Hello,

We make accessories for small woodworking shops. Our customers push boards past router tables, shapers and small saws by hand, which gives an uneven cut and brings fingers close to the cutter. We want a small power feeder: a roller head on an adjustable stand that bolts to the machine's table. We expect to sell 4,000 a year.

It must feed either way and push with at least 150 N. The speed should be adjustable from 2.5 m/min or slower to 10 m/min or faster, at light load and at heavy. Pieces down to 150 mm long must be carried right through, and boards whose thickness wanders by 5 mm must stay driven. It has to work on stock up to 130 mm thick, and also lying on its side, pressing tall boards against the fence. The stand should turn all the way round, give at least 240 mm of reach adjustment, and hold against the full push at any setting. Users should set all of this without tools.

The tables are small, so the head may take no more than 350 mm along the feed. One person lifts the whole thing on and off: 12 kg at most. The tables already have holes for four M10 bolts on a 68 mm square. It plugs into an earthed 120 V socket that the router shares, so it may draw 1.5 A at most when running. Exposed metal on the powered head must be earthed. Wood dust gets everywhere and nobody will oil it. A jammed board must not damage it.

It should cost us no more than 220 dollars to make. We are a die-casting and machining shop and assemble by hand. Our bar bender can't go tighter than a mean radius of one and a half times the bar's diameter.

**Design reasoning**

**Getting 150 N out of sprung rollers**

Push comes first. I assume that rubber grips dry planed wood with a friction of 0.8. Two rollers pressed down with 80 N each would give 2 × 80 × 0.8 = 128 N, which is too little, so I take three, 76 mm across and 30 mm wide. Their centres stand 88.9 and 111.2 mm apart. The wider gap grows to 117.4 mm when both its rollers are lifted, so a 150 mm piece is always under one of them.

Each roller hangs on a 34.9 mm arm that swings about its own drive shaft and lifts by 7 mm. An axle sliding straight up would change its distance from the shaft and slacken any chain between them. A pair of gears along the arm would keep its mesh, but its reaction twists the arm. At 64 N of push a roller takes 64 N × 38 mm = 2.4 Nm, and the gears would put twice that on an arm held down with 80 N × 32 mm = 2.6 Nm. In one direction the roller would climb off the board. A small chain on two equal 15-tooth sprockets puts no torque on the arm.

What remains is the push at the axle, 14.5 mm below the pivot at 3 mm of lift. An arm that points one way then presses with 80 × 32 / (32 + 0.8 × 14.5) = 59 N, and one that points the other way with 125 N. Two arms point one way and one the other, so the head pushes with (2 × 59 + 125) × 0.8 = 194 N in its weaker direction. The torsion springs are of 3.5 mm wire, preloaded by 40 degrees. They press each roller down with about 74 N at rest and 88 N at full lift.

**From 3,300 rpm down to a board's pace**

150 N at 10 m/min is only 25 W. I buy a 120 V permanent-magnet motor rated at 94 W and 1.2 A, with a 4:1 planetary stage in its foot. Standing upright, it takes 74 mm of the head's length instead of 126 mm. A plain motor with a single-start worm would need a 52-tooth wheel. At this module that is 79 mm across, and the chain housing is only 62 mm high. With the planetary stage, a two-start worm and a 26-tooth bronze wheel finish the job. The total is 52:1, and 3,300 / 52 × 0.239 m gives 15.2 m/min at light load.

I estimate that full current takes about a quarter of the speed. A 5:1 stage would then leave 9 m/min, and 4:1 leaves 9 × 5 / 4 = 11 m/min. It costs a fifth of the push per ampere. 94 W at no more than 3,300 rpm are at least 0.27 Nm, and 52:1 makes that 14 Nm. If half is lost on the way, 7 Nm / 38 mm = 184 N are left at 1.2 A.

One motor serves all three shafts through two chains of 24 and 18 links. Gears would need an idler in each gap to keep the rollers turning the same way. The chains' centres are fixed, with no tensioner, so they will slacken as they wear. How far, in dust and without oil, is to be tested; if they jump teeth, tensioners must be added.

Against the dust, the worm runs in a greased room closed by a cap. The shafts turn in sintered bushes and the arms in PTFE-lined ones.

A chopper on the circuit board, which is drawn here without its components, sets the speed, and a two-pole rocker reverses the motor. With a plain chopper, full current would take 15.2 − 11 = 4 m/min at the slow end too, so a setting that still moves at full current would run at more than 4 m/min at light load. A speed sensor would cure that, but the board measures the current anyway, to limit it in a jam. So it raises the voltage with the current and makes up four fifths of the 4 m/min that a full load takes. Making up all of it could set the motor surging. The slow end is set to 2 m/min at light load, and full current leaves 2 − 0.8 = 1.2 m/min.

**A stand that locks by hand**

A vertical post could set the height, but it needs a second long slide besides the reach. I let the arm tilt instead and level the head on a ball joint. The arm is a 24 mm hexagon bar, which cannot roll in its clamp as a round bar would. A crank drives it through a rack. With the arm fully out, the ball is 386 mm beyond the clamp, and the middle of the rollers can lie another 131 mm out. At full lift their 264 N then bends the bar with 136 Nm on a section modulus of 1.39 cm³ at the rack, or 98 MPa, where the steel yields at 235.

At full reach the ball is 0.52 m from the column, and the rollers' line can run 0.09 m farther out, so 150 N turns the swing joint with up to 91 Nm. With the head on its side, the rollers' 264 N act up to 0.62 m out: 164 Nm, before any push. With a plain washer under the bolt's head, 100 N at the end of its 150 mm bar would draw the joint together with about 4.3 kN, and it would hold 85 Nm. A needle thrust bearing, sunk into the elbow's top, turns more of the hand's effort into pull, about 8.5 kN. Flat faces would hold 8.5 kN × 0.15 × 23 mm = 29.3 Nm. Cones of 10 degrees hold 29.3 / sin 10° = 169 Nm. The tilt joint carries about as much: 264 N × 0.64 m is 169 Nm, less what the weight of head and arm takes off. It has the same bearing but a bar of 120 mm, which gives about 6.6 kN and 130 Nm. Cones can stick, so a circlip on each bolt lifts them apart after one turn of slack.

One T-screw clamps the ball and also the ring in which the head rolls. It ends 1.4 mm inside the rear cover's back, so the head can lie on its side.

**What 4,000 a year asks of the pieces**

There is 1.5 kg to spare under the 12 kg limit, and every kilogram of aluminium casting would gain more than that in iron. So case, base, bracket, cover and swing arms are die-cast aluminium with draft, cored bosses and 0.5 mm of stock where a cone is cut. The thick elbow is cast by gravity. The socket is turned from 7075 tube, because the ball wedges it open beside the arm's slot.

The arm's bent end is 23 mm round with a 24 mm bend. Our bender stops at 34.5 mm for that bar, so the end is forged and silver-brazed into the hexagon on a 16 mm spigot.

Sprockets are needed in lots of 12,000 and more, so they are pressed and sintered. Covers and control box are moulded in ABS. The screws that hold them to the case tighten on steel sleeves, since ABS creeps under a screw head. Roller hubs and handle are glass-filled nylon. One T-bolt serves both stand joints. Motor, chains, bushes, switch, potentiometer, circlips and screws are bought.

**Putting it together**

Bushes go into the case first, then the worm shaft with its wheel. The motor is screwed down into mesh; its rear screw goes in through a hole in the case's floor. Grease, gear cap, the other shafts, sprockets and chains follow, then springs, swing arms, pinions and roller chains. The control box goes on before the rollers and rear cover. Wiring, panel, handle and chain cover finish the head. The stand is built up from the base, and the head is hung on its socket last.

**Against the email**

- Feeds both ways: met, by the rocker.
- Push of 150 N: 184 N by calculation, which the motor gives at 1.2 A. The rollers grip with 191 N at the worst lift, with all three equally lifted; a piece under one or two gets less. It needs a friction of about 0.66, so it is to be tested on dusty wood.
- Speed: by calculation, from 2 to 15 m/min at light load and from 1.2 to 11 m/min at full current. It isn't shown until the board's circuit is designed and the loss at full current measured.
- 150 mm pieces: always under a roller, with 117.4 mm at the widest gap, but a lone one pushes with only 51 × 0.8 = 41 N in its weaker direction. That misses 150 N; the buyer must say what short pieces need, and the springs and the stand be sized for it.
- 5 mm of wander: met, 7 mm of lift.
- 130 mm stock: met. Even with the arm fully in, 40 degrees of tilt puts the rollers 151 mm up.
- On its side: met, the ball swings through 90 degrees.
- Full turn and 240 mm of reach: met, 360 degrees and 270 mm.
- Holding at any setting: missed. At the worst setting, on its side, the swing joint needs 164 Nm for the press alone. 100 N on its bar gives 169, which leaves only 5 for the push, so the user must pull harder. The tilt joint's 130 Nm may fall short too, and the ball's handle is short. All three handles need more length, to be worked out for press and push together; the ball's must slide as the other two do and turn above the rear cover, since a roller lies close under it. If the rollers slip at full reach, I estimate 153 MPa where the bracket's rib runs out, against a yield of 160. The rib must run farther and deeper until the stress is about half the yield, as is usual for castings.
- No tools: met, with tommy bars, lever and crank.
- Length of 350 mm: met, 310 mm.
- Mass of 12 kg: met, 10.5 kg.
- Four M10 bolts on 68 mm: met.
- 120 V and 1.5 A: not shown. The motor takes 120 V × 1.2 A = 144 W, which stays under 1.5 A only above a power factor of 144 / 180 = 0.8. A plain rectifier with a smoothing capacitor has less, so the board needs a better circuit.
- Earthing: case, faceplate and motor are wired to the cord's earth. Still open are the shroud's screw, which sits in plastic and needs a cap, and the swing arms on their PTFE-lined bushes, which need a strap unless measurement shows a sound path.
- Dust without oiling: to be tested.
- Jam: to be tested. The board is to limit the current, and a cut-out in the motor opens if the jam lasts.
- 220 dollars: not costed; quotes and our own times have to be added up first. The bought gear motor, the shared T-bolt, the castings and a board without a speed sensor serve it; the second thrust bearing adds to it.

I have yet to put the longer rib and the longer handles into the model that follows, and both hold up its release, as do the open points above.

design.py (build123d, millimetres) builds the pieces and their assembly, and ends with product, the parts list, where each made piece names the folder of its shop programs. Its other words: bodies: what moves as one, the first standing still; joins: how the copies of a body hold; joints: a tree, each at 0 in the pose drawn; flexible: thin and springy; stops: copies that meet at the end of a range; couples: gears, screws, belts and cables; followers: pushed along until they touch; springs: their two ends; cables: drawn only; order: each copy with the way it comes from, and how far; show: about six seconds of the product at work; stands: false if it is held, hung or bolted down; mounted: what a wall, door or bench holds; pushed: stays until it is moved on; in_place: wound, tied or threaded where it sits; yearly: how many are made in a year; spec: the ratings, loads, sizes and flows of such a product; turn: leaves its place by turning. Part 1 of 3:

FILE: design.py
"""Compact three-roller power feeder on its stand."""
import math
from collections import namedtuple
from functools import cache

from build123d import *


DRAFT = 1.5
SLOPE = math.tan(math.radians(DRAFT))
BOX_DRAFT = 1
BOX_SLOPE = math.tan(math.radians(BOX_DRAFT))
PITCHES = {3: 0.5, 4: 0.7, 5: 0.8, 6: 1, 8: 1.25, 10: 1.5, 12: 1.75, 16: 2}  # ISO coarse threads
CIRCLIPS = {8: (7.6, 0.8, 1.5, 3), 10: (9.6, 1, 1.7, 3), 12: (11.5, 1, 1.7, 3), 16: (15.2, 1, 2.2, 3.7), 25: (23.9, 1.2, 3, 4.4), 63: (60, 2, 6.2, 7.6)}  # DIN 471: groove, thickness, width, lug
UP = (Align.CENTER, Align.CENTER, Align.MIN)
DOWN = (Align.CENTER, Align.CENTER, Align.MAX)

# The head: x along the feed, y up, z from the case's wall toward the chains.
CASE_WALL, CASE_DEPTH, CASE_BOTTOM, CASE_TOP = 3, 30, 6, 96
TAIL_X, TAIL_R = -103, 48
CHIN, NOSE, TOWER_FOOT = (135, CASE_BOTTOM), (163, 34), (137, 113)
BALL_X, BALL_Y, BALL_Z = 95, 134, 28
RING_R, RING_BORE, TOWER_W, TOWER_TOP = 40.5, 70, 84, 149
LIP_BORE, LIP_Z = 63, -24  # the ring's inner lip, which the ball's T-screw clamps
HOUSING_L, HOUSING_H, HOUSING_Z, LIP_H = 205, 62, 39, 2.5
SEAT_R, SEAT_Y, SEAT_UNDER, NOTCH_Y, PAD_Y = 38, 97, 85.6, 92, 99.75
STOCK = 0.5  # left on cast faces that are machined
HANDLE_SCREW, SHROUD_SCREW = (-109, 81), (-84.5, 185)
HEEL_Y, HEEL_Z, HEEL_END = 99.3, -13.5, -19  # the handle's heel on top of the case
COVER_SCREW_X, POST_Z = -15, 29
WHEEL_COVER_Z, WHEEL_COVER_WALL, CHAIN_COVER_Z, CHAIN_COVER_WALL = -84, 2.4, 61, 1.8
OPENING_W, OPENING_Y, OPENING_Z, GUARD_Z = 62, 21, WHEEL_COVER_Z + 5, -43  # windows for the rollers and a guard under their chains
SCALLOP_R, SCALLOP_Z = 47, -58  # room for the T-screw's cross pin
WHEEL_COVER_SCREWS = [(-66, 82), (46.5, 80), (46.5, 24)]
BOX_SCREWS, EARTH_WAY, EARTH_SCREW, EARTH_Z = [(11.5, -14), (28.5, -14)], (30, -22), (6, 85), -14  # the box's screws are driven through its rear cord hole
LIMITERS, WELL_FLOOR, BOX_GRIP = {4: (4.5, 5.6), 5: (5.5, 6.8)}, 2.5, 4  # bore and seat of the steel sleeves that take the screws' force off covers and box

# The drive
Chain = namedtuple("Chain", "pitch roller inside plate height pin width teeth")
MAIN_CHAIN, MAIN_LINKS = Chain(12.7, 7.75, 3.3, 1, 9.9, 3.66, 9.3, 10), (24, 18)  # ISO 606 chain 081, from shaft to shaft
ARM_CHAIN, ARM_LINKS = Chain(6.35, 3.3, 3.1, 0.8, 6, 2.3, 7.9, 15), 26  # ISO 606 chain 04C, from shaft to roller
SPROCKET_L, SPROCKET_HUB, TOOTH_T = 12, 20, 2.8
SPANS = [(links - MAIN_CHAIN.teeth) / 2 * MAIN_CHAIN.pitch for links in MAIN_LINKS]
SHAFT_Y, FIRST_X = 54, -68
SHAFT_X = [FIRST_X, FIRST_X + SPANS[0], FIRST_X + sum(SPANS)]
HOUSING_X = FIRST_X + sum(SPANS) / 2
WORM_MODULE, WORM_STARTS, WORM_D, WORM_DEDENDUM, WORM_L, WORM_HUB, WORM_HUB_L, WORM_PIN = 1.5, 2, 18.5, 2.1, 24, 14, 16, 33
WHEEL_TEETH, WHEEL_W, WHEEL_R, WHEEL_HUB, WHEEL_FROM, WHEEL_TO = 26, 8, 21.6, 22, 7.2, POST_Z - 0.2
WHEEL_HELIX = math.degrees(math.asin(WORM_STARTS * WORM_MODULE / WORM_D))
WHEEL_MODULE = WORM_MODULE / math.cos(math.radians(WHEEL_HELIX))
WORM_PITCH = math.pi * WHEEL_MODULE
WORM_LEAD = WORM_STARTS * WORM_PITCH
HOB_R, BACKLASH = 10.5, 0.15  # the hob is a little larger than the worm
MOTOR_X, MOTOR_Z = FIRST_X + (WORM_D + WHEEL_MODULE * WHEEL_TEETH) / 2, 15
MOTOR_R, MOTOR_H, MOTOR_SHAFT, MOTOR_SPIGOT, MOTOR_SCREW_R = 37, 126, 10, 26, 31
WHEEL_MIDDLE = MOTOR_Z - WHEEL_FROM
RIB_X, GEAR_ROOM_R, KEY_HOLE = -23, 24.5, 10
GEAR_CAP_T, GEAR_CAP_R, GEAR_CAP_BOSS, GEAR_CAP_H = 4, 26.8, 24, 15
GEAR_CAP_SCREWS = [(x, SHAFT_Y + side * y) for x, y in ((-56, 23.5), (RIB_X, 19)) for side in (-1, 1)]
SHAFT_D, SHAFT_FLAT, PINION_SEAT, PINION_FLAT = 12, 4.5, 10, 3.5  # flats: from the axis
BUSH_D, BUSH_L, KEY_W, KEY_L, KEY_DEPTH = 16, 12, 4, 16, 2.5
SLEEVE_D, SLEEVE_FOOT, SLEEVE_END, SLEEVE_RING_Z = 25, -4, -29.2, -27.5
SLEEVE_FRONTS = [WHEEL_FROM - 0.2, 32, 32]
SPROCKET_Z = SLEEVE_FRONTS[1] + 0.2
SHAFT_RING_Z = SPROCKET_Z + 2 * SPROCKET_L + 0.1
PINION_Z, PINION_W, PINION_HUB = -29.5, 10, 18  # the sprocket on a shaft's rear end
ARM_CHAIN_Z = PINION_Z - PINION_W / 2
DOG_D, DOG_FLATS, DOG_Z, DOG_L = 21, 18, -30.5, 27  # the hub of a roller's sprocket
ROLLER_D, ROLLER_W, ROLLER_Y, ROLLER_Z, RIM_D = 76, 30, 36.5, -60, 58
HUB_NOSE, HUB_FLOOR = 20.5, DOG_Z - DOG_L - ROLLER_Z - 0.2
AXLE_D, AXLE_HEX, AXLE_COLLAR, AXLE_RING, AXLE_STUD = 10, 14, 4.3, 51.9, 22

# The roller suspension: with equal sprockets the drive puts no torque on a swing arm
SWING_L = (ARM_LINKS - ARM_CHAIN.teeth) / 2 * ARM_CHAIN.pitch
SWING_BORE, SWING_BUSH_L = 28, 20  # for a wrapped bush
SWING_Z, SWING_HUB, SWING_HUB_L, SWING_T, SWING_BOSS, SWING_NECK, SWING_BOSS_L = -26, 36, 21.8, 5, 19, 17, 12
SIDES = (-1, -1, 1)  # the way that each swing arm points
SWING_SPREAD = math.degrees(math.acos((SWING_HUB - SWING_BOSS) / 2 / SWING_L))
LIFT = 7
DROOP = math.degrees(math.asin((SHAFT_Y - ROLLER_Y) / SWING_L))
LIFTED = math.degrees(math.asin((SHAFT_Y - ROLLER_Y - LIFT) / SWING_L))
LUG_W, LUG_L, PEG_D, PEG_X = 7, 6, 7, 25
SPRING_WIRE, SPRING_R, SPRING_PITCH, SPRING_Z, SPRING_LEGS, SPRING_PRELOAD = 3.5, 21, 3.9, -4.9, (31, 21), 40
SPRING_LEAVES = math.degrees(math.acos((SPRING_R + SPRING_WIRE / 2 + SWING_NECK / 2 - 2 * SLOPE) / SWING_L))
SPRING_WINDS = 4 * 360 - 90 - DROOP - SPRING_LEAVES

# Control box, shroud and handle
BOX_X, BOX_Y, BOX_W, BOX_H, BOX_FRONT, BOX_REAR, BOX_WALL = 20, 150.25, 44, 101.5, 56, -41, 3
PLATE_W, PLATE_H, PLATE_T, PLATE_Z = 39.6, 97.1, 1.5, 52.8
TAB_Z = PLATE_Z + PLATE_T + 0.3
KNOB_Y, ROCKER_Y, PLATE_SCREW_Y = 160.5, 124, 105
PLATE_STUD, PILOT_D, PILOT_L = (BOX_X + 9, 183), 2.3, 9
POT_SHAFT, POT_FLAT, KNOB_Z, KNOB_HUB_Z, KNOB_DEPTH = 6, 1.5, 3, 5, 17  # a 6 mm D shaft
CLIP_T, CLIP_L, CLIP_OPEN, TONGUE_W, TONGUE_L, TONGUE_SET = 0.3, 5, 0.15, 3, 4, 0.2  # the knob's spring, drawn free
ROCKER_CUT, DIAL_R, DIAL_TICKS, DIAL_SWEEP = (30.2, 22.2), 16.5, 11, 300
CHANNEL_W, CHANNEL_Y, CHANNEL_FRONT, RELIEF_Z = 20, 192, 24, (13, -14)
BOARD_W, BOARD_H, BOARD_T, BOARD_Y, BOARD_Z = 32, 76, 1.6, 149, -29
BOARD_SCREWS = [(11.5, 33.5), (-11.5, -33.5)]
BOARD_PADS = {"live": (-10, 33.5), "neutral": (-2.2, 33.5), "plus": (-3.6, -33.5), "minus": (4.2, -33.5)}
POT_PADS = [(-5.1 - 4.2 * k, -18) for k in range(3)]  # for the potentiometer's lugs 1 (slow), 2 and 3 (fast)
SHROUD_R, SHROUD_WALL, SHROUD_TOP, SHROUD_TIP, SHROUD_LOW, SHROUD_BACK = 40, 2.2, 191.5, (-92, 183), 100.5, 15.5
VENT_X, VENT_PITCH, VENT_W, VENT_TOP, VENT_STEP, TEARDROP = -62.5, 16.5, 11.3, 184.5, 12.7, (15.5, 14)
HANDLE_CORNERS = [(-124, 201, 16), (-122, 150, 150), (-127, 106, 17), (-93, 106, 17), (-85, 150, 120), (-91, 201, 15)]
HANDLE_T, HANDLE_BACK, HANDLE_TAB = 4.4, -3, 15

# The ball joint, from the ball's centre
BALL_R, BALL_FLAT, BALL_WEB, BALL_HEX_L = 28, 24, 10, 8
SOCKET_FRONT, SOCKET_REAR, SOCKET_NOSE, SOCKET_D, SOCKET_MOUTH, SOCKET_BORE, SOCKET_SLOT = 14, -65, 64, 70, 50, 57, 27
SLOT_Z, SEAT_ANGLE, ACCESS_D = -1, 24, 18
SOCKET_STEP, SOCKET_RING_Z = -34, -BALL_Z - CASE_DEPTH - 2.15
CUP_MOUTH, CUP_L = 22, 18
CUP_FACE = CUP_MOUTH - BALL_R * math.sqrt(2)
PIVOT_W, PIVOT_T, WINDOW_W, WINDOW_L, WINDOW_R = 24, 12, 27, 13, 2
PIVOT_Z = LIP_Z - BALL_Z
WINDOW_Z = PIVOT_Z + PIVOT_T / 2 - 0.3
T_HEAD, T_HEAD_L, T_HOLE = 25, 51, 36
T_BOLT_L, T_BOLT_THREAD, T_SCREW_L, T_SCREW_THREAD, T_SCREW_HEAD = 85, 40, 24, 20, 20
LIFT_RING, LIFT_RECESS_D, LIFT_RECESS = 39.5, 25, 4  # a circlip on each T-bolt lifts the cones apart after one turn
TOMMY_D, TOMMY_LENGTHS, TOMMY_HEAD, TOMMY_HEAD_L, CROSS_PIN_L = 10, (150, 120), 11.5, 2, 90
TOMMY_OUT = T_HEAD / 2 + TOMMY_HEAD_L + 0.9  # a bar's end from the bolt's axis, at its stop

# The stand: z up from the table
FLANGE_T, FLANGE_CORNER, FLANGE_SIDE, BOLT_SQUARE, BOLT_HOLE = 13, 42.5, 48, 68, 11  # holes for M10 table bolts
COLUMN_FOOT, COLUMN_NECK, COLUMN_H, BASE_WALL, FLUTE_R = 44.5, 31, 152, 3.5, 17
CONE_R, CONE_L, CONE_ANGLE, CONE_GAP = 24.5, 18, 10, 2.5
CONE_SLOPE, CONE_DEPTH = math.tan(math.radians(CONE_ANGLE)), CONE_L - CONE_GAP + 1.5
ELBOW_R, ELBOW_NECK, ELBOW_TOP, ELBOW_SIDE, HUB_R, TILT_Z = 30, 26, 211, 38, 27.5, 187
ELBOW_FOOT = COLUMN_H + CONE_GAP
NUT_FLATS, NUT_H, NUT_SEAT, NUT_WEB, BORE_M16 = 24, 14.8, 31, 7, 17
TAPPED_BOSS, TAPPED_L, THRUST_T = 25, 24, 4
THRUST_SEAT, THRUST_SINK = 31, 3  # the swing bolt's bearing lies sunk in the elbow's top
ARM_OFFSET = 66

# The arm: x along it, y up from the tilt axis, z toward the column
HEX, ARM_Y, ARM_FRONT, ARM_REAR = 24, 45.5, -358, 141
DROP_D, DROP_R, DROP_BEND, DROP_L, SPIGOT_D, SPIGOT_L = 23, 24, 101, 67, 16, 20
ARM_CHAMFER = [(HEX / 2 - 0.2, 0), (HEX / 2 + 2.8, 1.7)]
RACK_MODULE, RACK_TEETH, RACK_FROM, RACK_GAPS, RACK_SHIFT = 1, 14, -210, 88, 0.3
RACK_PITCH, RACK_END = math.pi * RACK_MODULE, 3
RACK_Y = ARM_Y - HEX / 2 + RACK_MODULE
CRANK_X, CRANK_Y = -84, RACK_Y - RACK_MODULE * (RACK_TEETH / 2 + RACK_SHIFT) - 0.1
BRACKET_FRONT, BRACKET_REAR, TROUGH_WALL, SPLIT, HUB_END = -126, 45, 7.3, 0.5, -28
BOSS_X, BOSS_Y, BOSS_R, BOSS_Z = (-112, 34), 22, 9, 20
BRACKET_HUB_R, SADDLE_W, SADDLE_H, SADDLE_R, SADDLE_Z = 29, 44, 52, 6, 20.5
CORE_W, CORE_Y, CORE_Z, CORE_R, CORE_RIB = 34, 39, 15, 27.5, 5  # the saddle's two hollows
BRACE_L, BRACE_T, BRACE_H, BRACE_TURN = 90, 5.5, 22, 175  # a rib behind the bracket's web
LEVER_AT = (BOSS_X[0], ARM_Y + BOSS_Y)
COVER_SCREWS = [(BOSS_X[0], ARM_Y - BOSS_Y), (BOSS_X[1], ARM_Y - BOSS_Y), (BOSS_X[1], ARM_Y + BOSS_Y)]
STUD_BOSS_Z, STUD_Z, STUD_L = 23, -17, 50
JOURNAL_D, JOURNAL_Z, RACK_PINION_W, CRANK_SEAT, CRANK_FLAT = 10, 22, 16, 8, 2.5
CRANK_Z, CRANK_T, CRANK_R, CRANK_KNOB_L = -31, 5, 40, 24  # it passes under the tilt bar
CRANK_RING_Z = CRANK_Z - CRANK_T - 1.3
LEVER_D, LEVER_R, LEVER_BEND, LEVER_LEGS, LEVER_TAP = 12, 19, 72, (16, 53), 14

# How the joints are set
BASE_TURN, SWING, TILT, HEAD_LEAN, SOCKET_TURN, LEVER_TURN, DIAL_SET = 43, 33.6, -2.2, 5, 7, 38, 30


def polar(r, angle):
    return Vector(r, 0).rotate(Axis.Z, angle)


def post(d, z0, z1, mode=Mode.ADD, draft=DRAFT):
    """A round boss or pocket at each location, d across at z0 and narrowing toward z1."""
    h = abs(z1 - z0)
    with Locations(Location((0, 0, z0), (0 if z1 > z0 else 180, 0, 0))):
        if draft:
            Cone(d / 2, d / 2 - h * math.tan(math.radians(draft)), h, align=UP, mode=mode)
        else:
            Cylinder(d / 2, h, align=UP, mode=mode)


def rod(d, z0, z1):
    post(d, z0, z1, draft=0)


def bore(d, z0, z1):
    post(d, z0, z1, Mode.SUBTRACT, draft=0)


def tapped(d, depth):
    """A blind thread into -z at each location, drilled three pitches deeper."""
    core, floor = (d - PITCHES[d]) / 2, -depth - 3 * PITCHES[d]
    add(turned((0, 1), (d / 2, 1), (d / 2, -depth), (core, -depth), (core, floor), (0, floor)), mode=Mode.SUBTRACT)


def drafted(sketch, z0, z1, angle=DRAFT, edge=0):
    """A sketch that stands at z0 and narrows toward z1, where its edge may be rounded."""
    with BuildPart() as body:
        for face in sketch.faces():
            prism = Solid.extrude(face, (0, 0, abs(z1 - z0)))
            add(prism.draft(prism.faces().filter_by(Plane.XY, reverse=True), Plane.XY, angle))
        if edge:
            fillet(body.edges().group_by(Axis.Z)[-1], edge)
    return Pos(0, 0, z0) * (body.part if z1 > z0 else body.part.mirror(Plane.XY))


def outline(*corners, grow=0):
    """A polygon of (x, y) or (x, y, corner radius)."""
    with BuildSketch() as flat:
        Polygon(*[c[:2] for c in corners], align=None)
        if grow:
            offset(amount=grow, kind=Kind.INTERSECTION)
        for c in corners:
            if len(c) > 2:
                fillet(flat.vertices().sort_by_distance(c[:2])[0], c[2] + grow)
    return flat.sketch


def turned(*corners):
    """A body of revolution about z from its corners (r, z) or (r, z, corner radius)."""
    section = outline(*corners)
    with BuildPart() as body:
        revolve(Plane.XZ * section, Axis.Z)
    return body.part


def obround(length, height, x=0, y=0, turn=0):
    with BuildSketch() as flat:
        with Locations((x, y)):
            SlotOverall(length, height, rotation=turn)
    return flat.sketch


def oblong(w, h, r, x=0, y=0):
    with BuildSketch() as flat:
        with Locations((x, y)):
            RectangleRounded(w, h, r)
    return flat.sketch


def hexagon(flats, turn=0):
    with BuildSketch() as flat:
        RegularPolygon(flats / 2, 6, major_radius=False, rotation=turn)
    return flat.sketch


def d_shape(d, flat, both=False):
    """A circle with a flat toward +y, or with two."""
    with BuildSketch() as shape:
        Circle(d / 2)
        with Locations((0, flat)):
            Rectangle(d, 2 * flat if both else d, align=(Align.CENTER, Align.MAX), mode=Mode.INTERSECT)
    return shape.sketch


def tooth_half(module, teeth, shift, r):
    """Half the angle that a 20 degree tooth spans at the radius r."""
    rack = math.radians(20)
    slant = math.acos(min(module * teeth / 2 * math.cos(rack) / r, 1))
    return math.degrees((math.pi / 2 + 2 * shift * math.tan(rack) - BACKLASH / module) / teeth + math.tan(rack) - rack - math.tan(slant) + slant)


def involute(module, teeth, shift=0):
    """The first tooth lies along +x."""
    pitch = module * teeth / 2
    base, root, tip = pitch * math.cos(math.radians(20)), pitch + (shift - 1.25) * module, pitch + (shift + 1) * module
    start = max(base, root)
    flank = [(r, tooth_half(module, teeth, shift, r)) for r in (start, 0.6 * start + 0.4 * tip, tip)]
    step, foot = 360 / teeth, flank[0][1]
    with BuildSketch() as flat:
        with BuildLine():
            for k in range(teeth):
                for side in (-1, 1):
                    ThreePointArc(*[polar(r, k * step + side * a) for r, a in flank])
                    if root < base:
                        Line(polar(root, k * step + side * foot), polar(base, k * step + side * foot))
                ThreePointArc(*[polar(tip, k * step + side * flank[-1][1]) for side in (-1, 0, 1)])
                ThreePointArc(*[polar(root, k * step + a) for a in (foot, step / 2, step - foot)])
        make_face()
    return flat.sketch


# ---- The case and its covers

def case_outline(inset=0, top=CASE_TOP):
    flank = NOSE[0] + (TOWER_FOOT[0] - NOSE[0]) * (top - NOSE[1]) / (TOWER_FOOT[1] - NOSE[1])
    heel = TAIL_X - math.sqrt(TAIL_R ** 2 - (CASE_TOP - TAIL_R - CASE_BOTTOM) ** 2)
    step = [(BALL_X, top), (BALL_X, CASE_TOP)] if top > CASE_TOP else []
    with BuildSketch() as flat:
        with BuildLine():
            Polyline((heel, CASE_BOTTOM), CHIN, NOSE, (flank, top), *step, (TAIL_X, CASE_TOP))
            ThreePointArc((TAIL_X, CASE_TOP), (TAIL_X - TAIL_R, CASE_TOP - TAIL_R), (heel, CASE_BOTTOM))
        make_face()
        for corner, r in ((NOSE, 26), (CHIN, 12), ((heel, CASE_BOTTOM), 12), ((flank, top), 9)):
            fillet(flat.vertices().sort_by_distance(corner)[0], r)
        if inset:
            offset(amount=-inset)
    return flat.sketch


def underside(grow=0):
    return outline((-160, -10), (170, -10), (170, OPENING_Y), (-160, OPENING_Y), grow=grow)


def seat_plan(inset=0, back=-CASE_DEPTH):
    """The motor's seat from above: x from the motor's axis, y against the head's z."""
    r, run = SEAT_R - inset, MOTOR_Z - back
    side = polar(r, -DRAFT)
    with BuildSketch() as flat:
        with BuildLine():
            ThreePointArc((-side.X, side.Y), (0, -r), side)
            Polyline(side, (side.X + (run - side.Y) * SLOPE, run), (-side.X - (run - side.Y) * SLOPE, run), (-side.X, side.Y))
        make_face()
    return flat.sketch


def upright(x, y, z):
    """A place in the head whose own z points up."""
    return Location((x, y, z), (-90, 0, 0))


def pivot(k, droop):
    """Swing arm k: x toward its roller."""
    return Location((SHAFT_X[k], SHAFT_Y), -droop if SIDES[k] > 0 else 180 + droop)


def gear_room(r, right):
    """Round the worm and its wheel, with x from the wheel's shaft."""
    centre = HOUSING_X - (HOUSING_L - HOUSING_H) / 2
    with BuildSketch() as flat:
        with Locations((centre - FIRST_X, 0)):
            Circle(r)
            Rectangle(right - centre, 2 * r, align=(Align.MIN, Align.CENTER))
        fillet(flat.vertices().group_by(Axis.X)[-1], 2)
    return flat.sketch


def sleeve(top):
    """Holds a shaft's two bushes, and carries its swing arm."""
    foot, end = SLEEVE_FOOT - STOCK, SLEEVE_END - STOCK
    return turned((0, top), (BUSH_D / 2 + 4.5 - top * SLOPE, top), (BUSH_D / 2 + 4.5, 0), (SWING_HUB / 2, -CASE_WALL / 2), (SWING_HUB / 2 - 0.1, foot), (SLEEVE_D / 2 + 0.85, foot), (SLEEVE_D / 2 + 0.35, end), (0, end))


def sleeve_core(top):
    r, end = BUSH_D / 2 - 0.3, SLEEVE_END - STOCK
    return turned((0, end), (r, end), (r + end * SLOPE, 0), (r - top * SLOPE, 0), (r, top), (0, top))

@cache
def case_casting():
    rim, floor = -CASE_DEPTH, -CASE_WALL
    with BuildSketch() as tower:
        with Locations((BALL_X, BALL_Y)):
            Circle(RING_R)
        with Locations((BALL_X, TOWER_TOP)):
            Rectangle(TOWER_W, TOWER_TOP - CASE_TOP + 12, align=(Align.CENTER, Align.MAX))
    with BuildPart() as case:
        add(drafted(case_outline(top=TOWER_FOOT[1] + 6), rim, 0, edge=4))
        add(drafted(tower.sketch, rim, 0, edge=1.5))
        with BuildSketch(mode=Mode.PRIVATE) as guard:
            add(case_outline())
            add(case_outline(CASE_WALL), mode=Mode.SUBTRACT)
            add(underside(), mode=Mode.INTERSECT)
        add(drafted(guard.sketch, rim, GUARD_Z))
        # chain housing, with the lip that the chain cover fits over
        grown = 2 * HOUSING_Z * BOX_SLOPE
        add(drafted(obround(HOUSING_L + grown, HOUSING_H + grown, HOUSING_X, SHAFT_Y), 0, HOUSING_Z, BOX_DRAFT))
        fillet([e for e in case.edges().filter_by_position(Axis.Z, -0.1, 0.1) if abs(e.center().Y - SHAFT_Y) < 33 and abs(e.center().X - HOUSING_X) < 105], 2.5)
        add(drafted(obround(HOUSING_L - 4.4, HOUSING_H - 4.4, HOUSING_X, SHAFT_Y), HOUSING_Z, HOUSING_Z + LIP_H))
        # motor seat and the pad for the control box
        with BuildPart(mode=Mode.PRIVATE) as seat:
            with BuildSketch(Plane(upright(MOTOR_X, SEAT_UNDER - 2.4, MOTOR_Z))):
                add(seat_plan())
            extrude(amount=SEAT_Y + STOCK - SEAT_UNDER + 2.4)
            add(drafted(oblong(90, 20, 1, MOTOR_X, SEAT_UNDER - 9.6), HOUSING_Z + 16, HOUSING_Z), mode=Mode.SUBTRACT)
            add(drafted(oblong(12, 20, 1, MOTOR_X, NOTCH_Y - 10 - STOCK), HOUSING_Z + 16, HOUSING_Z + 1), mode=Mode.SUBTRACT)
        add(seat.part)
        add(drafted(oblong(BOX_W - 6, 12, 2, BOX_X + 1, PAD_Y + 1.2 - 6), rim, -1))
        add(seat_pockets(), mode=Mode.SUBTRACT)
        # the hollows
        add(drafted(case_outline(CASE_WALL), rim, floor, edge=1.5), mode=Mode.SUBTRACT)
        add(drafted(oblong(38, 9, 3, MOTOR_X, SEAT_UNDER), floor, 0, 5), mode=Mode.SUBTRACT)  # thins the wall behind the motor's seat
        for side in (-1, 1):
            with BuildSketch(mode=Mode.PRIVATE) as corner:
                with Locations((BALL_X + side * 22, BALL_Y - 22)):
                    Rectangle(TOWER_W - 44 - 2 * CASE_WALL, 2 * (BALL_Y - 22 - CASE_TOP))
                with Locations((BALL_X, BALL_Y)):
                    Circle(RING_BORE / 2 + 3.5, mode=Mode.SUBTRACT)
                offset(amount=-2)
                offset(amount=2)
            add(drafted(corner.sketch, rim, floor), mode=Mode.SUBTRACT)
        with BuildSketch(mode=Mode.PRIVATE) as rooms:
            add(obround(HOUSING_L - 7, HOUSING_H - 7, HOUSING_X, SHAFT_Y))
        add(drafted(rooms.sketch, HOUSING_Z + LIP_H, 0, BOX_DRAFT, edge=1.5), mode=Mode.SUBTRACT)
        # the worm's greased room, with a ledge all round for the gear cap
        add(drafted(Pos(FIRST_X, SHAFT_Y) * gear_room(HOUSING_H / 2 - 1, RIB_X + 3.2), 0, POST_Z))
        with BuildSketch(mode=Mode.PRIVATE) as room:
            add(Pos(FIRST_X, SHAFT_Y) * gear_room(GEAR_ROOM_R, RIB_X - 3.3))
            with Locations(*GEAR_CAP_SCREWS[:2]):
                Circle(3.3, mode=Mode.SUBTRACT)
            fillet(room.vertices().filter_by_position(Axis.X, -62, -50), 1.5)
        add(drafted(room.sketch, POST_Z, 0, BOX_DRAFT), mode=Mode.SUBTRACT)
        with Locations((COVER_SCREW_X, SHAFT_Y)):
            post(10, 0, POST_Z)
            with Locations(((RIB_X - COVER_SCREW_X) / 2, 0)):
                add(drafted(oblong(COVER_SCREW_X - RIB_X, 6, 1), 0, POST_Z - 1))
        with Locations(*WHEEL_COVER_SCREWS):
            post(9.4, floor, rim)
        with Locations(HANDLE_SCREW):
            post(10, floor, floor - 8)
        add(drafted(oblong(9, 4.8, 2, HANDLE_SCREW[0], CASE_TOP - 4.7), floor, HEEL_END))
        with Locations(EARTH_SCREW):
            post(8.6, floor, EARTH_Z - STOCK)
        add([Pos(x, SHAFT_Y) * sleeve(front) for x, front in zip(SHAFT_X, SLEEVE_FRONTS)])
        add([Pos(x, SHAFT_Y) * sleeve_core(front) for x, front in zip(SHAFT_X, SLEEVE_FRONTS)], mode=Mode.SUBTRACT)
        reach = (SWING_BOSS + LUG_W + LUG_L) / 2 - (floor - SWING_Z) * SLOPE
        with Locations(*[pivot(k, droop) * Location((SWING_L, 0), side * SIDES[k] * SWING_SPREAD) for k in range(3) for droop, side in ((DROOP, -1), (LIFTED, 1))]):
            add(drafted(obround(LUG_W + LUG_L, LUG_W, reach), floor, SWING_Z + 2))  # each swing arm's two stops
        with Locations(*[(x + side * PEG_X, SHAFT_Y + SPRING_R + (SPRING_WIRE + PEG_D) / 2 - 0.05) for x, side in zip(SHAFT_X, SIDES)]):
            post(PEG_D, floor, floor - 7)  # the spring's fixed leg bears here
        with Locations((BALL_X, BALL_Y)):
            post(RING_BORE - 0.6, 0, LIP_Z + STOCK, Mode.SUBTRACT, BOX_DRAFT)
            post(LIP_BORE - 0.6, rim, LIP_Z + STOCK, Mode.SUBTRACT, BOX_DRAFT)
        add(worm_core(), mode=Mode.SUBTRACT)
    return case.part


@cache
def seat_pockets():
    """Cored out under the motor."""
    with BuildSketch() as flat:
        add(seat_plan(3.5, 2))
        Circle(MOTOR_SPIGOT / 2 + 3, mode=Mode.SUBTRACT)
        with Locations((0, -MOTOR_SCREW_R)):
            Rectangle(18, 16, mode=Mode.SUBTRACT)
        Rectangle(28, SEAT_R, align=(Align.CENTER, Align.MIN), mode=Mode.SUBTRACT)
        fillet(flat.vertices(), 1.5)
    wells = [drafted(oblong(14, 26, 2, side * 23.5, -0.5), 0, -13, 3) for side in (-1, 1)]
    return upright(MOTOR_X, SEAT_Y + STOCK, MOTOR_Z) * (drafted(flat.sketch, 0, -9, 3) + wells)


@cache
def worm_core():
    return upright(MOTOR_X, SEAT_Y + STOCK, MOTOR_Z) * turned((0, 0), (MOTOR_SPIGOT / 2 - 0.4, 0), (MOTOR_SPIGOT / 2 - 1, -21), (0, -21))


def make_case():
    with BuildPart() as case:
        add(case_casting())
        with BuildSketch(Plane(upright(MOTOR_X, SEAT_Y, MOTOR_Z))):
            add(seat_plan(-0.1))
        extrude(amount=1, mode=Mode.SUBTRACT)
        with Locations(upright(BOX_X + 1, PAD_Y, -CASE_DEPTH / 2)):
            Box(BOX_W, CASE_DEPTH, 3, align=UP, mode=Mode.SUBTRACT)
        with Locations(upright(MOTOR_X, SEAT_Y, MOTOR_Z)):
            bore(MOTOR_SPIGOT, 1, -6)
            with Locations((0, MOTOR_SCREW_R), (0, -MOTOR_SCREW_R)):
                bore(5.5, 1, -8)
        with Locations(*[upright(x, PAD_Y, z) for x, z in BOX_SCREWS]):
            bore(4, 1, -8)
        with Locations(upright(EARTH_WAY[0], PAD_Y, EARTH_WAY[1])):
            bore(6, 1, -8)
            bore(8.5, 1, -1.2)
        with Locations(upright(HANDLE_SCREW[0], CASE_TOP, HEEL_Z)):
            bore(4, 0, -8)
        with Locations(*[(x, SHAFT_Y) for x in SHAFT_X]):
            r, rim = SLEEVE_D / 2 - 0.02, SWING_HUB / 2 + 1
            add(turned((0, SLEEVE_END - 1), (rim, SLEEVE_END - 1), (rim, SLEEVE_FOOT), (r, SLEEVE_FOOT), (r, SLEEVE_END), (0, SLEEVE_END)), mode=Mode.SUBTRACT)
            bore(BUSH_D, SLEEVE_END, HOUSING_Z)
            ring_groove(SLEEVE_D, SLEEVE_RING_Z)
        with Locations(upright(MOTOR_X, CASE_BOTTOM, MOTOR_Z - MOTOR_SCREW_R)):
            bore(KEY_HOLE, -1, 2 * CASE_WALL)  # lets in the motor's rear screw and its key
        with Locations((0, 0, POST_Z)):
            with Locations(*GEAR_CAP_SCREWS):
                tapped(3, 7)
            with Locations((COVER_SCREW_X, SHAFT_Y)):
                tapped(5, 15)
        with Locations(*[Location((x, y, -CASE_DEPTH), (180, 0, 0)) for x, y in WHEEL_COVER_SCREWS]):
            tapped(4, 10)
        with Locations(Location((*EARTH_SCREW, EARTH_Z), (180, 0, 0))):
            bore(10, 0, 1)  # faced bright for the earth lug
            tapped(4, 8)
        with Locations(HANDLE_SCREW):
            bore(5, 0, -CASE_WALL - 8)
        with Locations((BALL_X, BALL_Y)):
            bore(RING_BORE, 0, LIP_Z)
            bore(LIP_BORE, LIP_Z, -CASE_DEPTH)
    return case.part


def make_chain_cover():
    """z from its rim."""
    depth, well, wall = CHAIN_COVER_Z - HOUSING_Z, POST_Z - HOUSING_Z, CHAIN_COVER_WALL
    with BuildPart() as cover:
        add(drafted(obround(HOUSING_L, HOUSING_H), 0, depth, edge=10))
        add(drafted(obround(HOUSING_L - 2 * wall, HOUSING_H - 2 * wall), 0, depth - wall, edge=10 - wall), mode=Mode.SUBTRACT)
        add(drafted(obround(83, 27, 37), depth, depth - 0.5, 10), mode=Mode.SUBTRACT)  # for the label
        with Locations((COVER_SCREW_X - HOUSING_X, 0)):
            post(14.6, depth - wall, well, draft=0.6)
            post(10.8, depth, well + WELL_FLOOR, Mode.SUBTRACT, 0.6)
            bore(LIMITERS[5][1], well, 0)
    return cover.part


@cache
def roller_opening():
    """Room for the case's guard, and a window for each roller."""
    middle = SWING_L * math.cos(math.radians((DROOP + LIFTED) / 2))
    with BuildPart() as opening:
        add(drafted(underside(0.6), -CASE_DEPTH, GUARD_Z - 0.5, BOX_DRAFT))
        add([drafted(oblong(OPENING_W, 26, 1, x + side * middle, OPENING_Y - 13), -CASE_DEPTH, OPENING_Z, BOX_DRAFT) for x, side in zip(SHAFT_X, SIDES)])
    return opening.part


def make_wheel_cover():
    """z from the case's wall."""
    rim, back, wall = -CASE_DEPTH, WHEEL_COVER_Z, WHEEL_COVER_WALL
    scallop = lambda grow: Pos(BALL_X, BALL_Y) * turned((0, back), (SCALLOP_R + grow + (SCALLOP_Z + grow - back) * BOX_SLOPE, back), (SCALLOP_R + grow, SCALLOP_Z + grow, 1 + grow), (0, SCALLOP_Z + grow))
    with BuildPart() as cover:
        add(drafted(case_outline(), rim, back, BOX_DRAFT, edge=4))
        add([scallop(0), drafted(case_outline(wall), rim, back + wall, BOX_DRAFT, edge=4 - wall) - scallop(wall), roller_opening()], mode=Mode.SUBTRACT)
        with Locations(*WHEEL_COVER_SCREWS):
            post(15, back + wall, rim, draft=BOX_DRAFT)
            post(11, back, rim - WELL_FLOOR, Mode.SUBTRACT, BOX_DRAFT)
            bore(LIMITERS[4][1], rim, rim - 3)
    return cover.part


@cache
def gear_cap_casting():
    """x from the worm wheel's shaft."""
    with BuildPart() as cap:
        add(drafted(gear_room(GEAR_CAP_R, RIB_X + 3.5), 0, GEAR_CAP_T))
        post(GEAR_CAP_BOSS, GEAR_CAP_T, GEAR_CAP_H)
        fillet(cap.edges().filter_by(GeomType.CIRCLE).filter_by(lambda edge: abs(edge.radius - GEAR_CAP_BOSS / 2) < 0.01), 1)
        post(BUSH_D - 0.5, 0, GEAR_CAP_H, Mode.SUBTRACT, 2)
        with Locations((COVER_SCREW_X - FIRST_X, 0)):
            post(16, GEAR_CAP_T, 0, Mode.SUBTRACT, 3)  # clears the chain cover's well
        with Locations(*[(x - FIRST_X, y - SHAFT_Y) for x, y in GEAR_CAP_SCREWS]):
            post(3.8, 0, GEAR_CAP_T, Mode.SUBTRACT, 3)
    return cap.part


def make_gear_cap():
    with BuildPart() as cap:
        add(gear_cap_casting())
        bore(BUSH_D, 0, GEAR_CAP_H)  # for the worm shaft's outer bush
    return cap.part


# ---- The drive

def make_worm():
    tip, root, flank = WORM_D / 2 + WORM_MODULE, WORM_D / 2 - WORM_DEDENDUM, math.tan(math.radians(20))
    half = lambda r: WORM_PITCH / 4 + 0.1 + (r - WORM_D / 2) * flank
    with BuildPart() as groove:
        with BuildLine():
            Helix(WORM_LEAD, WORM_LEAD, WORM_D / 2)
        with BuildSketch(Plane.XZ):
            Polygon((root, -half(root)), (tip + 0.5, -half(tip + 0.5)), (tip + 0.5, half(tip + 0.5)), (root, half(root)), align=None)
        sweep(is_frenet=True)
    with BuildPart() as worm:
        add(turned((0, 0), (tip, 0), (tip, WORM_L), (WORM_HUB / 2, WORM_L, 0.8), (WORM_HUB / 2, WORM_L + WORM_HUB_L), (0, WORM_L + WORM_HUB_L)))
        for k in range(-WORM_STARTS, 6):
            add(Pos(0, 0, k * WORM_PITCH) * groove.part, mode=Mode.SUBTRACT)
        bore(MOTOR_SHAFT, 0, WORM_L + WORM_HUB_L)
        with Locations(Location((0, 0, WORM_PIN), (0, 90, 0))):
            bore(3, -WORM_HUB, WORM_HUB)
    return worm.part


def throat(z):
    """How far the teeth stand out to wrap the worm, at z from the wheel's middle."""
    return HOB_R - math.sqrt(HOB_R ** 2 - z ** 2)


def wheel_gap():
    """One gap between the throated teeth."""
    pitch = WHEEL_MODULE * WHEEL_TEETH / 2
    with BuildPart() as gap:
        for z in [k * (WHEEL_W + 0.5) / 6 for k in range(-3, 4)]:
            shift, middle = throat(z) / WHEEL_MODULE, 180 / WHEEL_TEETH + math.degrees(z * math.tan(math.radians(WHEEL_HELIX)) / pitch)
            root = pitch + throat(z) - 1.25 * WORM_MODULE
            radii = [root + (WHEEL_R + 0.5 - root) * k / 5 for k in range(6)]
            with BuildSketch(Plane.XY.offset(WHEEL_MIDDLE + z)):
                with BuildLine():
                    flanks = [Spline(*[polar(r, middle + side * (180 / WHEEL_TEETH - tooth_half(WHEEL_MODULE, WHEEL_TEETH, shift, r))) for r in radii]) for side in (-1, 1)]
                    for end in (0, 1):
                        Line(flanks[0] @ end, flanks[1] @ end)
                make_face()
        loft()
    return gap.part


def make_worm_wheel():
    """z from its rear face."""
    gap = wheel_gap()
    with BuildPart() as wheel:
        rod(2 * WHEEL_R, WHEEL_MIDDLE - WHEEL_W / 2, WHEEL_MIDDLE + WHEEL_W / 2)
        with PolarLocations(0, WHEEL_TEETH):
            add(gap, mode=Mode.SUBTRACT)
        rod(WHEEL_HUB, 0, WHEEL_TO - WHEEL_FROM)
        bore(SHAFT_D, 0, WHEEL_TO - WHEEL_FROM)
        Box(SHAFT_D / 2 + 1.8, KEY_W, WHEEL_TO - WHEEL_FROM, align=(Align.MIN, Align.CENTER, Align.MIN), mode=Mode.SUBTRACT)  # DIN 6885 keyway
    return wheel.part


SHAFT_ENDS = (PINION_Z - PINION_W - 2.2, SHAFT_RING_Z + 2.1)
SHAFT_GROOVES = [(PINION_SEAT, SHAFT_ENDS[0] + 1), (SHAFT_D, SHAFT_RING_Z)]


def ring_groove(d, z):
    """A DIN 471 groove from z upward."""
    groove, t, *_ = CIRCLIPS[d]
    add(Pos(0, 0, z) * make_ring(groove, d + 2, t + 0.1), mode=Mode.SUBTRACT)


def flat_on(height, z0, z1):
    with Locations((0, height, z0)):
        Box(20, 10, z1 - z0, align=(Align.CENTER, Align.MIN, Align.MIN), mode=Mode.SUBTRACT)


def shaft_profile():
    (rear, front), r, seat = SHAFT_ENDS, SHAFT_D / 2 - 0.02, PINION_SEAT / 2 - 0.02
    return [(0, rear), (seat - 0.3, rear), (seat, rear + 0.3), (seat, PINION_Z), (r, PINION_Z), (r, front - 0.3), (r - 0.3, front), (0, front)]


def make_drive_shaft(sprocket_z=SPROCKET_Z):
    with BuildPart() as shaft:
        add(turned(*shaft_profile()))
        for d, z in SHAFT_GROOVES:
            ring_groove(d, z)
        flat_on(PINION_FLAT, SHAFT_ENDS[0], PINION_Z)
        flat_on(SHAFT_FLAT, sprocket_z - 0.1, SHAFT_ENDS[1])
    return shaft.part


KEY_Z = (WHEEL_FROM + WHEEL_TO) / 2


def make_worm_shaft():
    with BuildPart() as shaft:
        add(make_drive_shaft(SPROCKET_Z + SPROCKET_L))
        with BuildSketch(Plane(upright(0, SHAFT_D / 2 - KEY_DEPTH, KEY_Z))):
            SlotOverall(KEY_L, KEY_W, rotation=90)  # DIN 6885 keyway
        extrude(amount=KEY_W, mode=Mode.SUBTRACT)
    return shaft.part


def pitch_radius(chain):
    return chain.pitch / 2 / math.sin(math.pi / chain.teeth)


def sprocket_outline(chain, turn=0):
    """A gap lies toward +y, or so far turned from there."""
    r, step = pitch_radius(chain), 360 / chain.teeth
    seat, tip = 0.505 * chain.roller + 0.069 * chain.roller ** (1 / 3), r + 0.19 * chain.pitch  # the widest roller seat of ISO 606
    with BuildSketch() as flat:
        with BuildLine():
            for a in [90 + turn + k * step for k in range(chain.teeth)]:
                ends = [polar(r, a) + polar(seat, a + 180 + side * 62) for side in (1, -1)]
                ThreePointArc(ends[0], polar(r - seat, a), ends[1])
                Line(ends[0], polar(tip, a - step / 2 + 2.5))
                Polyline(ends[1], polar(tip, a + step / 2 - 2.5), polar(tip, a + step / 2 + 2.5))
        make_face()
    return flat.sketch


def shaft_sprocket(teeth, hub, length, d, flat):
    """z from the middle of its teeth."""
    with BuildPart() as sprocket:
        extrude(teeth, TOOTH_T / 2, both=True)
        rod(hub, -length / 2, length / 2)
        extrude(d_shape(d + 0.06, flat + 0.05), length / 2, both=True, mode=Mode.SUBTRACT)
    return sprocket.part


def make_sprocket():
    return shaft_sprocket(sprocket_outline(MAIN_CHAIN), SPROCKET_HUB, SPROCKET_L, SHAFT_D, SHAFT_FLAT)


def make_pinion():
    return shaft_sprocket(sprocket_outline(ARM_CHAIN, -DROOP), PINION_HUB, PINION_W, PINION_SEAT, PINION_FLAT)


DOG_ENDS = (DOG_Z - DOG_L - ARM_CHAIN_Z, DOG_Z - ARM_CHAIN_Z)


def make_roller_sprocket():
    """z from the middle of its teeth."""
    with BuildPart() as sprocket:
        extrude(sprocket_outline(ARM_CHAIN), TOOTH_T / 2, both=True)
        extrude(Pos(0, 0, DOG_ENDS[0]) * d_shape(DOG_D, DOG_FLATS / 2, both=True), DOG_L)
        bore(AXLE_D, *DOG_ENDS)
    return sprocket.part


def rim_profile():
    r, half = RIM_D / 2, ROLLER_W / 2
    return [(r - half * BOX_SLOPE, -half), (r, 0), (r - half * BOX_SLOPE, half)]


def make_roller_hub():
    """z from the roller's middle; the sprocket's hub drives it by two flats, and its far end runs on the axle."""
    half = ROLLER_W / 2
    with BuildPart() as hub:
        add(turned((0, -half), *rim_profile(), (0, half)))
        post(DOG_D + 6, half, HUB_NOSE)
        with BuildSketch(mode=Mode.PRIVATE) as cells:
            Circle(RIM_D / 2 - 2.8)
            Circle(DOG_D / 2 + 3, mode=Mode.SUBTRACT)
            with PolarLocations(0, 3, angular_range=180):
                Rectangle(RIM_D, 1.8, mode=Mode.SUBTRACT)
            fillet(cells.vertices(), 1)
        for side in (-1, 1):
            add(drafted(cells.sketch, side * half, side * 1.4, BOX_DRAFT), mode=Mode.SUBTRACT)
        grown = (HUB_NOSE - HUB_FLOOR) * BOX_SLOPE / 2
        add(drafted(d_shape(DOG_D + 0.4 + 2 * grown, DOG_FLATS / 2 + 0.2 + grown, both=True), HUB_NOSE, HUB_FLOOR, BOX_DRAFT / 2), mode=Mode.SUBTRACT)
        post(DOG_D + 1, -half, HUB_FLOOR - 2.5, Mode.SUBTRACT, BOX_DRAFT)
        post(AXLE_D + 4.8, HUB_FLOOR - 2.5, -half, draft=BOX_DRAFT)
        post(AXLE_D + 0.6, HUB_FLOOR, -half, Mode.SUBTRACT, BOX_DRAFT / 2)
    return hub.part

def make_tyre():
    return turned(*rim_profile(), (ROLLER_D / 2, ROLLER_W / 2, 2), (ROLLER_D / 2, -ROLLER_W / 2, 2))


def axle_profile():
    """z from the swing arm's outer face."""
    r, end = AXLE_D / 2 - 0.025, -AXLE_RING - 2.2
    return [(0, end), (r - 0.4, end), (r, end + 0.4), (r, -AXLE_COLLAR), (AXLE_HEX, -AXLE_COLLAR), (AXLE_HEX, 0), (4, 0),
            (4, 7), (3.6, 7.7), (3.6, 9), (4, 9.4), (4, AXLE_STUD - 0.8), (3.2, AXLE_STUD), (0, AXLE_STUD)]


def make_axle():
    with BuildPart() as axle:
        add(turned(*axle_profile()))
        extrude(hexagon(AXLE_HEX), 60, both=True, mode=Mode.INTERSECT)
        ring_groove(AXLE_D, -AXLE_RING - 1.1)
    return axle.part


@cache
def swing_arm_casting():
    with BuildSketch() as flat:
        with BuildLine():
            hub = ThreePointArc(*[polar(SWING_HUB / 2, a) for a in (SWING_SPREAD, 180, -SWING_SPREAD)])
            boss = ThreePointArc(*[polar(SWING_BOSS / 2, a) + (SWING_L, 0) for a in (SWING_SPREAD, 0, -SWING_SPREAD)])
            Line(hub @ 0, boss @ 0)
            Line(hub @ 1, boss @ 1)
        make_face()
    with BuildPart() as arm:
        add(drafted(flat.sketch, 0, SWING_T))
        post(SWING_HUB - 2 * SWING_T * SLOPE, SWING_T, SWING_HUB_L)
        post(SWING_BORE - 0.6, 0, SWING_HUB_L, Mode.SUBTRACT)
        with Locations((SWING_L, 0)):
            post(SWING_NECK, SWING_T, SWING_BOSS_L)
            post(7.4, 0, SWING_BOSS_L, Mode.SUBTRACT, 2.5)
    return arm.part


def make_swing_arm():
    with BuildPart() as arm:
        add(swing_arm_casting())
        bore(SWING_BORE, 0, SWING_HUB_L)
        with Locations((SWING_L, 0)):
            bore(8.1, 0, SWING_BOSS_L)
    return arm.part


def spring_path(side):
    """Fixed leg, coils and arm leg, about the drive shaft."""
    height = SPRING_PITCH * SPRING_WINDS / 360
    coil = Location((0, 0, SPRING_Z), (180, 0, -90)) * Edge.make_helix(SPRING_PITCH, height, SPRING_R, lefthand=side > 0)
    fixed, moving = (Vector((coil % end).X, (coil % end).Y).normalized() * leg for end, leg in enumerate(SPRING_LEGS))
    return Wire([Edge.make_line(coil @ 0 - fixed, coil @ 0), coil, Edge.make_line(coil @ 1, coil @ 1 + moving)])


def torsion_spring(side):
    path = spring_path(side)
    with BuildPart() as spring:
        with BuildSketch(Plane(path @ 0, z_dir=path % 0)):
            Circle(SPRING_WIRE / 2)
        sweep(path=path)
    return spring.part


def make_left_spring():
    return torsion_spring(-1)


def make_right_spring():
    return torsion_spring(1)


# ---- Control box and handle

def box_section(inset):
    return oblong(BOX_W - 2 * inset, BOX_H - 2 * inset, max(4.5 - inset, 2.5), BOX_X, BOX_Y)


def shroud_plan(inset=0):
    """The shroud's face from above: x from the motor's axis, y against the head's z."""
    r, back = SHROUD_R - inset, MOTOR_Z - SHROUD_BACK
    return outline((-r * math.sqrt(2) - back, back), (-r * (math.sqrt(2) - 1), -r, r), (BOX_X - BOX_W / 2 + 3 - MOTOR_X, -r), (BOX_X - BOX_W / 2 + 3 - MOTOR_X, back))


def shroud_wedge(inset=0):
    side = BOX_X - BOX_W / 2 + 2.5
    return outline(SHROUD_TIP, (side, SHROUD_LOW), (side, SHROUD_TOP), (SHROUD_TIP[0], SHROUD_TOP), grow=-inset)


def along_motor(plan):
    with BuildPart() as prism:
        with BuildSketch(Plane(upright(MOTOR_X, SEAT_Y - 50, MOTOR_Z))):
            add(plan)
        extrude(amount=MOTOR_H + 100)
    return prism.part


def round_motor(r):
    return upright(MOTOR_X, SEAT_Y - 30, MOTOR_Z) * Solid.make_cylinder(r, MOTOR_H + 60)


@cache
def vents():
    slots = [obround(VENT_STEP * (k + 1) + 0.5, VENT_W, VENT_X + k * VENT_PITCH, VENT_TOP - VENT_STEP * (k + 1) / 2, 90) for k in range(1, 4)]
    right, top = VENT_X + VENT_W / 2, VENT_TOP - 1.5
    teardrop = outline((right - TEARDROP[0], top, 2), (right, top - TEARDROP[1], 2.5), (right, top, 4.5))  # its lower edge follows the shroud's
    return [drafted(slot, 30, BOX_FRONT, BOX_DRAFT) for slot in (teardrop, *slots)]


@cache
def shroud():
    front = MOTOR_Z + SHROUD_R
    with BuildPart() as hollow:  # open toward the motor
        add(drafted(shroud_wedge(SHROUD_WALL + 0.6), SHROUD_BACK, front, BOX_DRAFT / 2))
        add(along_motor(shroud_plan(SHROUD_WALL)), mode=Mode.INTERSECT)
        with Locations((MOTOR_X, 0, 0)):
            Box(200, 500, 200, align=(Align.MIN, Align.CENTER, Align.CENTER), mode=Mode.INTERSECT)
    with BuildPart() as pocket:  # for the screw at its tip
        add(drafted(shroud_wedge(2), front, SHROUD_BACK + 2.5, BOX_DRAFT / 2))
        add(round_motor(SHROUD_R - 0.3), mode=Mode.SUBTRACT)
        with Locations((VENT_X - VENT_W / 2 - 2, 0, 0)):
            Box(200, 500, 200, align=(Align.MAX, Align.CENTER, Align.CENTER), mode=Mode.INTERSECT)
    with BuildPart() as wing:
        add(drafted(shroud_wedge(), front, SHROUD_BACK, BOX_DRAFT / 2))
        add(along_motor(shroud_plan()), mode=Mode.INTERSECT)
        add([hollow.part, pocket.part, round_motor(MOTOR_R + 0.3), *vents()], mode=Mode.SUBTRACT)
        with Locations((MOTOR_X, 0, 30)):
            Box(200, 500, 200, align=(Align.MIN, Align.CENTER, Align.MAX), mode=Mode.SUBTRACT)
        with Locations(SHROUD_SCREW):
            bore(3.9, SHROUD_BACK, front)
    return wing.part


def box_top_cuts():
    """The cords' channel with two holes for 14 x 12.6 strain reliefs, and a window for the steel under the tab."""
    top = BOX_Y + BOX_H / 2
    channel = upright(BOX_X, top, 0) * drafted(oblong(CHANNEL_W + 0.6, 72, 2, 0, 36 - CHANNEL_FRONT), 0, CHANNEL_Y - top, 2)
    holes = [upright(BOX_X, CHANNEL_Y, z) * drafted(d_shape(14, 6.3, both=True), 0, -4, BOX_DRAFT / 2) for z in RELIEF_Z]
    return [channel, *holes, Pos(BOX_X - 2.3, top - 4.2, PLATE_Z) * Solid.make_box(4.6, 4.2, TAB_Z - PLATE_Z)]


def box_bottom_cuts():
    """Holes for two screws' sleeves and the earth wire, and the groove that cores the faceplate screw's boss."""
    groove = drafted(oblong(5.4, 92, 1.5, 0, 46 - PLATE_Z + PILOT_L + 2), 0, 7.5, 2)
    seats = [upright(x, PAD_Y, z) * Solid.make_cylinder(LIMITERS[4][1] / 2, 5.5) for x, z in BOX_SCREWS]
    return [upright(BOX_X, BOX_Y - BOX_H / 2, 0) * groove, *seats, upright(EARTH_WAY[0], PAD_Y, EARTH_WAY[1]) * Solid.make_cone(2.35, 2.25, 5.5)]


def make_control_box():
    top, inner = BOX_Y + BOX_H / 2, BOX_REAR + BOX_WALL
    with BuildPart() as room:
        add(drafted(box_section(BOX_WALL), BOX_FRONT, inner, BOX_DRAFT))
        add(drafted(oblong(CHANNEL_W + 6, 30, 2, BOX_X, CHANNEL_Y - 3 + 15), inner, CHANNEL_FRONT + 2.5, BOX_DRAFT), mode=Mode.SUBTRACT)
        add(drafted(oblong(9, 18, 4, BOX_X, PLATE_SCREW_Y - 4.5), inner, PLATE_Z, BOX_DRAFT / 2), mode=Mode.SUBTRACT)
        add(drafted(oblong(5.4, 6, 1, BOX_X, top - 1.6), CHANNEL_FRONT + 2, PLATE_Z, BOX_DRAFT / 2), mode=Mode.SUBTRACT)  # rib behind the tab
        with Locations(*[(BOX_X + x, BOARD_Y + y) for x, y in BOARD_SCREWS]):
            post(6.4, inner, BOARD_Z, Mode.SUBTRACT)
    with BuildPart() as box:
        add(drafted(box_section(0), MOTOR_Z + SHROUD_R, BOX_REAR, BOX_DRAFT, edge=2))
        add(drafted(box_section(0), MOTOR_Z + SHROUD_R, BOX_FRONT, 15))
        add(shroud())
        with Locations(upright(BOX_X, PAD_Y, -CASE_DEPTH / 2)):
            Box(BOX_W - 13, CASE_DEPTH, 2.5, align=UP)  # foot
        add(room.part, mode=Mode.SUBTRACT)
        add(drafted(box_section(1.9), BOX_FRONT, PLATE_Z), mode=Mode.SUBTRACT)
        with Locations((BOX_X, top - 2, TAB_Z)):  # tab over the faceplate
            rod(3.8, 0, BOX_FRONT - TAB_Z)
        add([*box_top_cuts(), *box_bottom_cuts()], mode=Mode.SUBTRACT)
        with Locations((BOX_X, PLATE_SCREW_Y)):
            bore(PILOT_D, PLATE_Z, PLATE_Z - PILOT_L)
        with Locations(*[(BOX_X + x, BOARD_Y + y) for x, y in BOARD_SCREWS]):
            bore(PILOT_D, BOARD_Z, BOARD_Z - PILOT_L)
    return box.part


def dial_lines():
    """Ends of the speed dial's ticks, from the knob's axis."""
    angles = [90 + DIAL_SWEEP * (0.5 - k / (DIAL_TICKS - 1)) for k in range(DIAL_TICKS)]
    return [(polar(DIAL_R - 4, a), polar(DIAL_R, a)) for a in angles]


def make_faceplate():
    """From the middle of its back."""
    with BuildPart() as plate:
        with BuildSketch():
            RectangleRounded(PLATE_W, PLATE_H, 2.5)
            with Locations((0, ROCKER_Y - BOX_Y)):
                Rectangle(*ROCKER_CUT, mode=Mode.SUBTRACT)
            for x, y, d in ((0, PLATE_SCREW_Y, 3.2), (0, KNOB_Y, 7.3), (7.8, KNOB_Y, 3)):
                with Locations((x, y - BOX_Y)):
                    Circle(d / 2, mode=Mode.SUBTRACT)
        extrude(amount=PLATE_T)
        with BuildSketch(Plane.XY.offset(PLATE_T)):
            for a, b in dial_lines():
                with Locations(Location((a + b) / 2 + (0, KNOB_Y - BOX_Y), math.degrees(math.atan2(a.Y, a.X)))):
                    Rectangle((b - a).length, 0.3)
        extrude(amount=-0.3, mode=Mode.SUBTRACT)
    return plate.part


def round_pot_shaft(wall):
    return d_shape(POT_SHAFT + 2 * wall, POT_FLAT + wall)
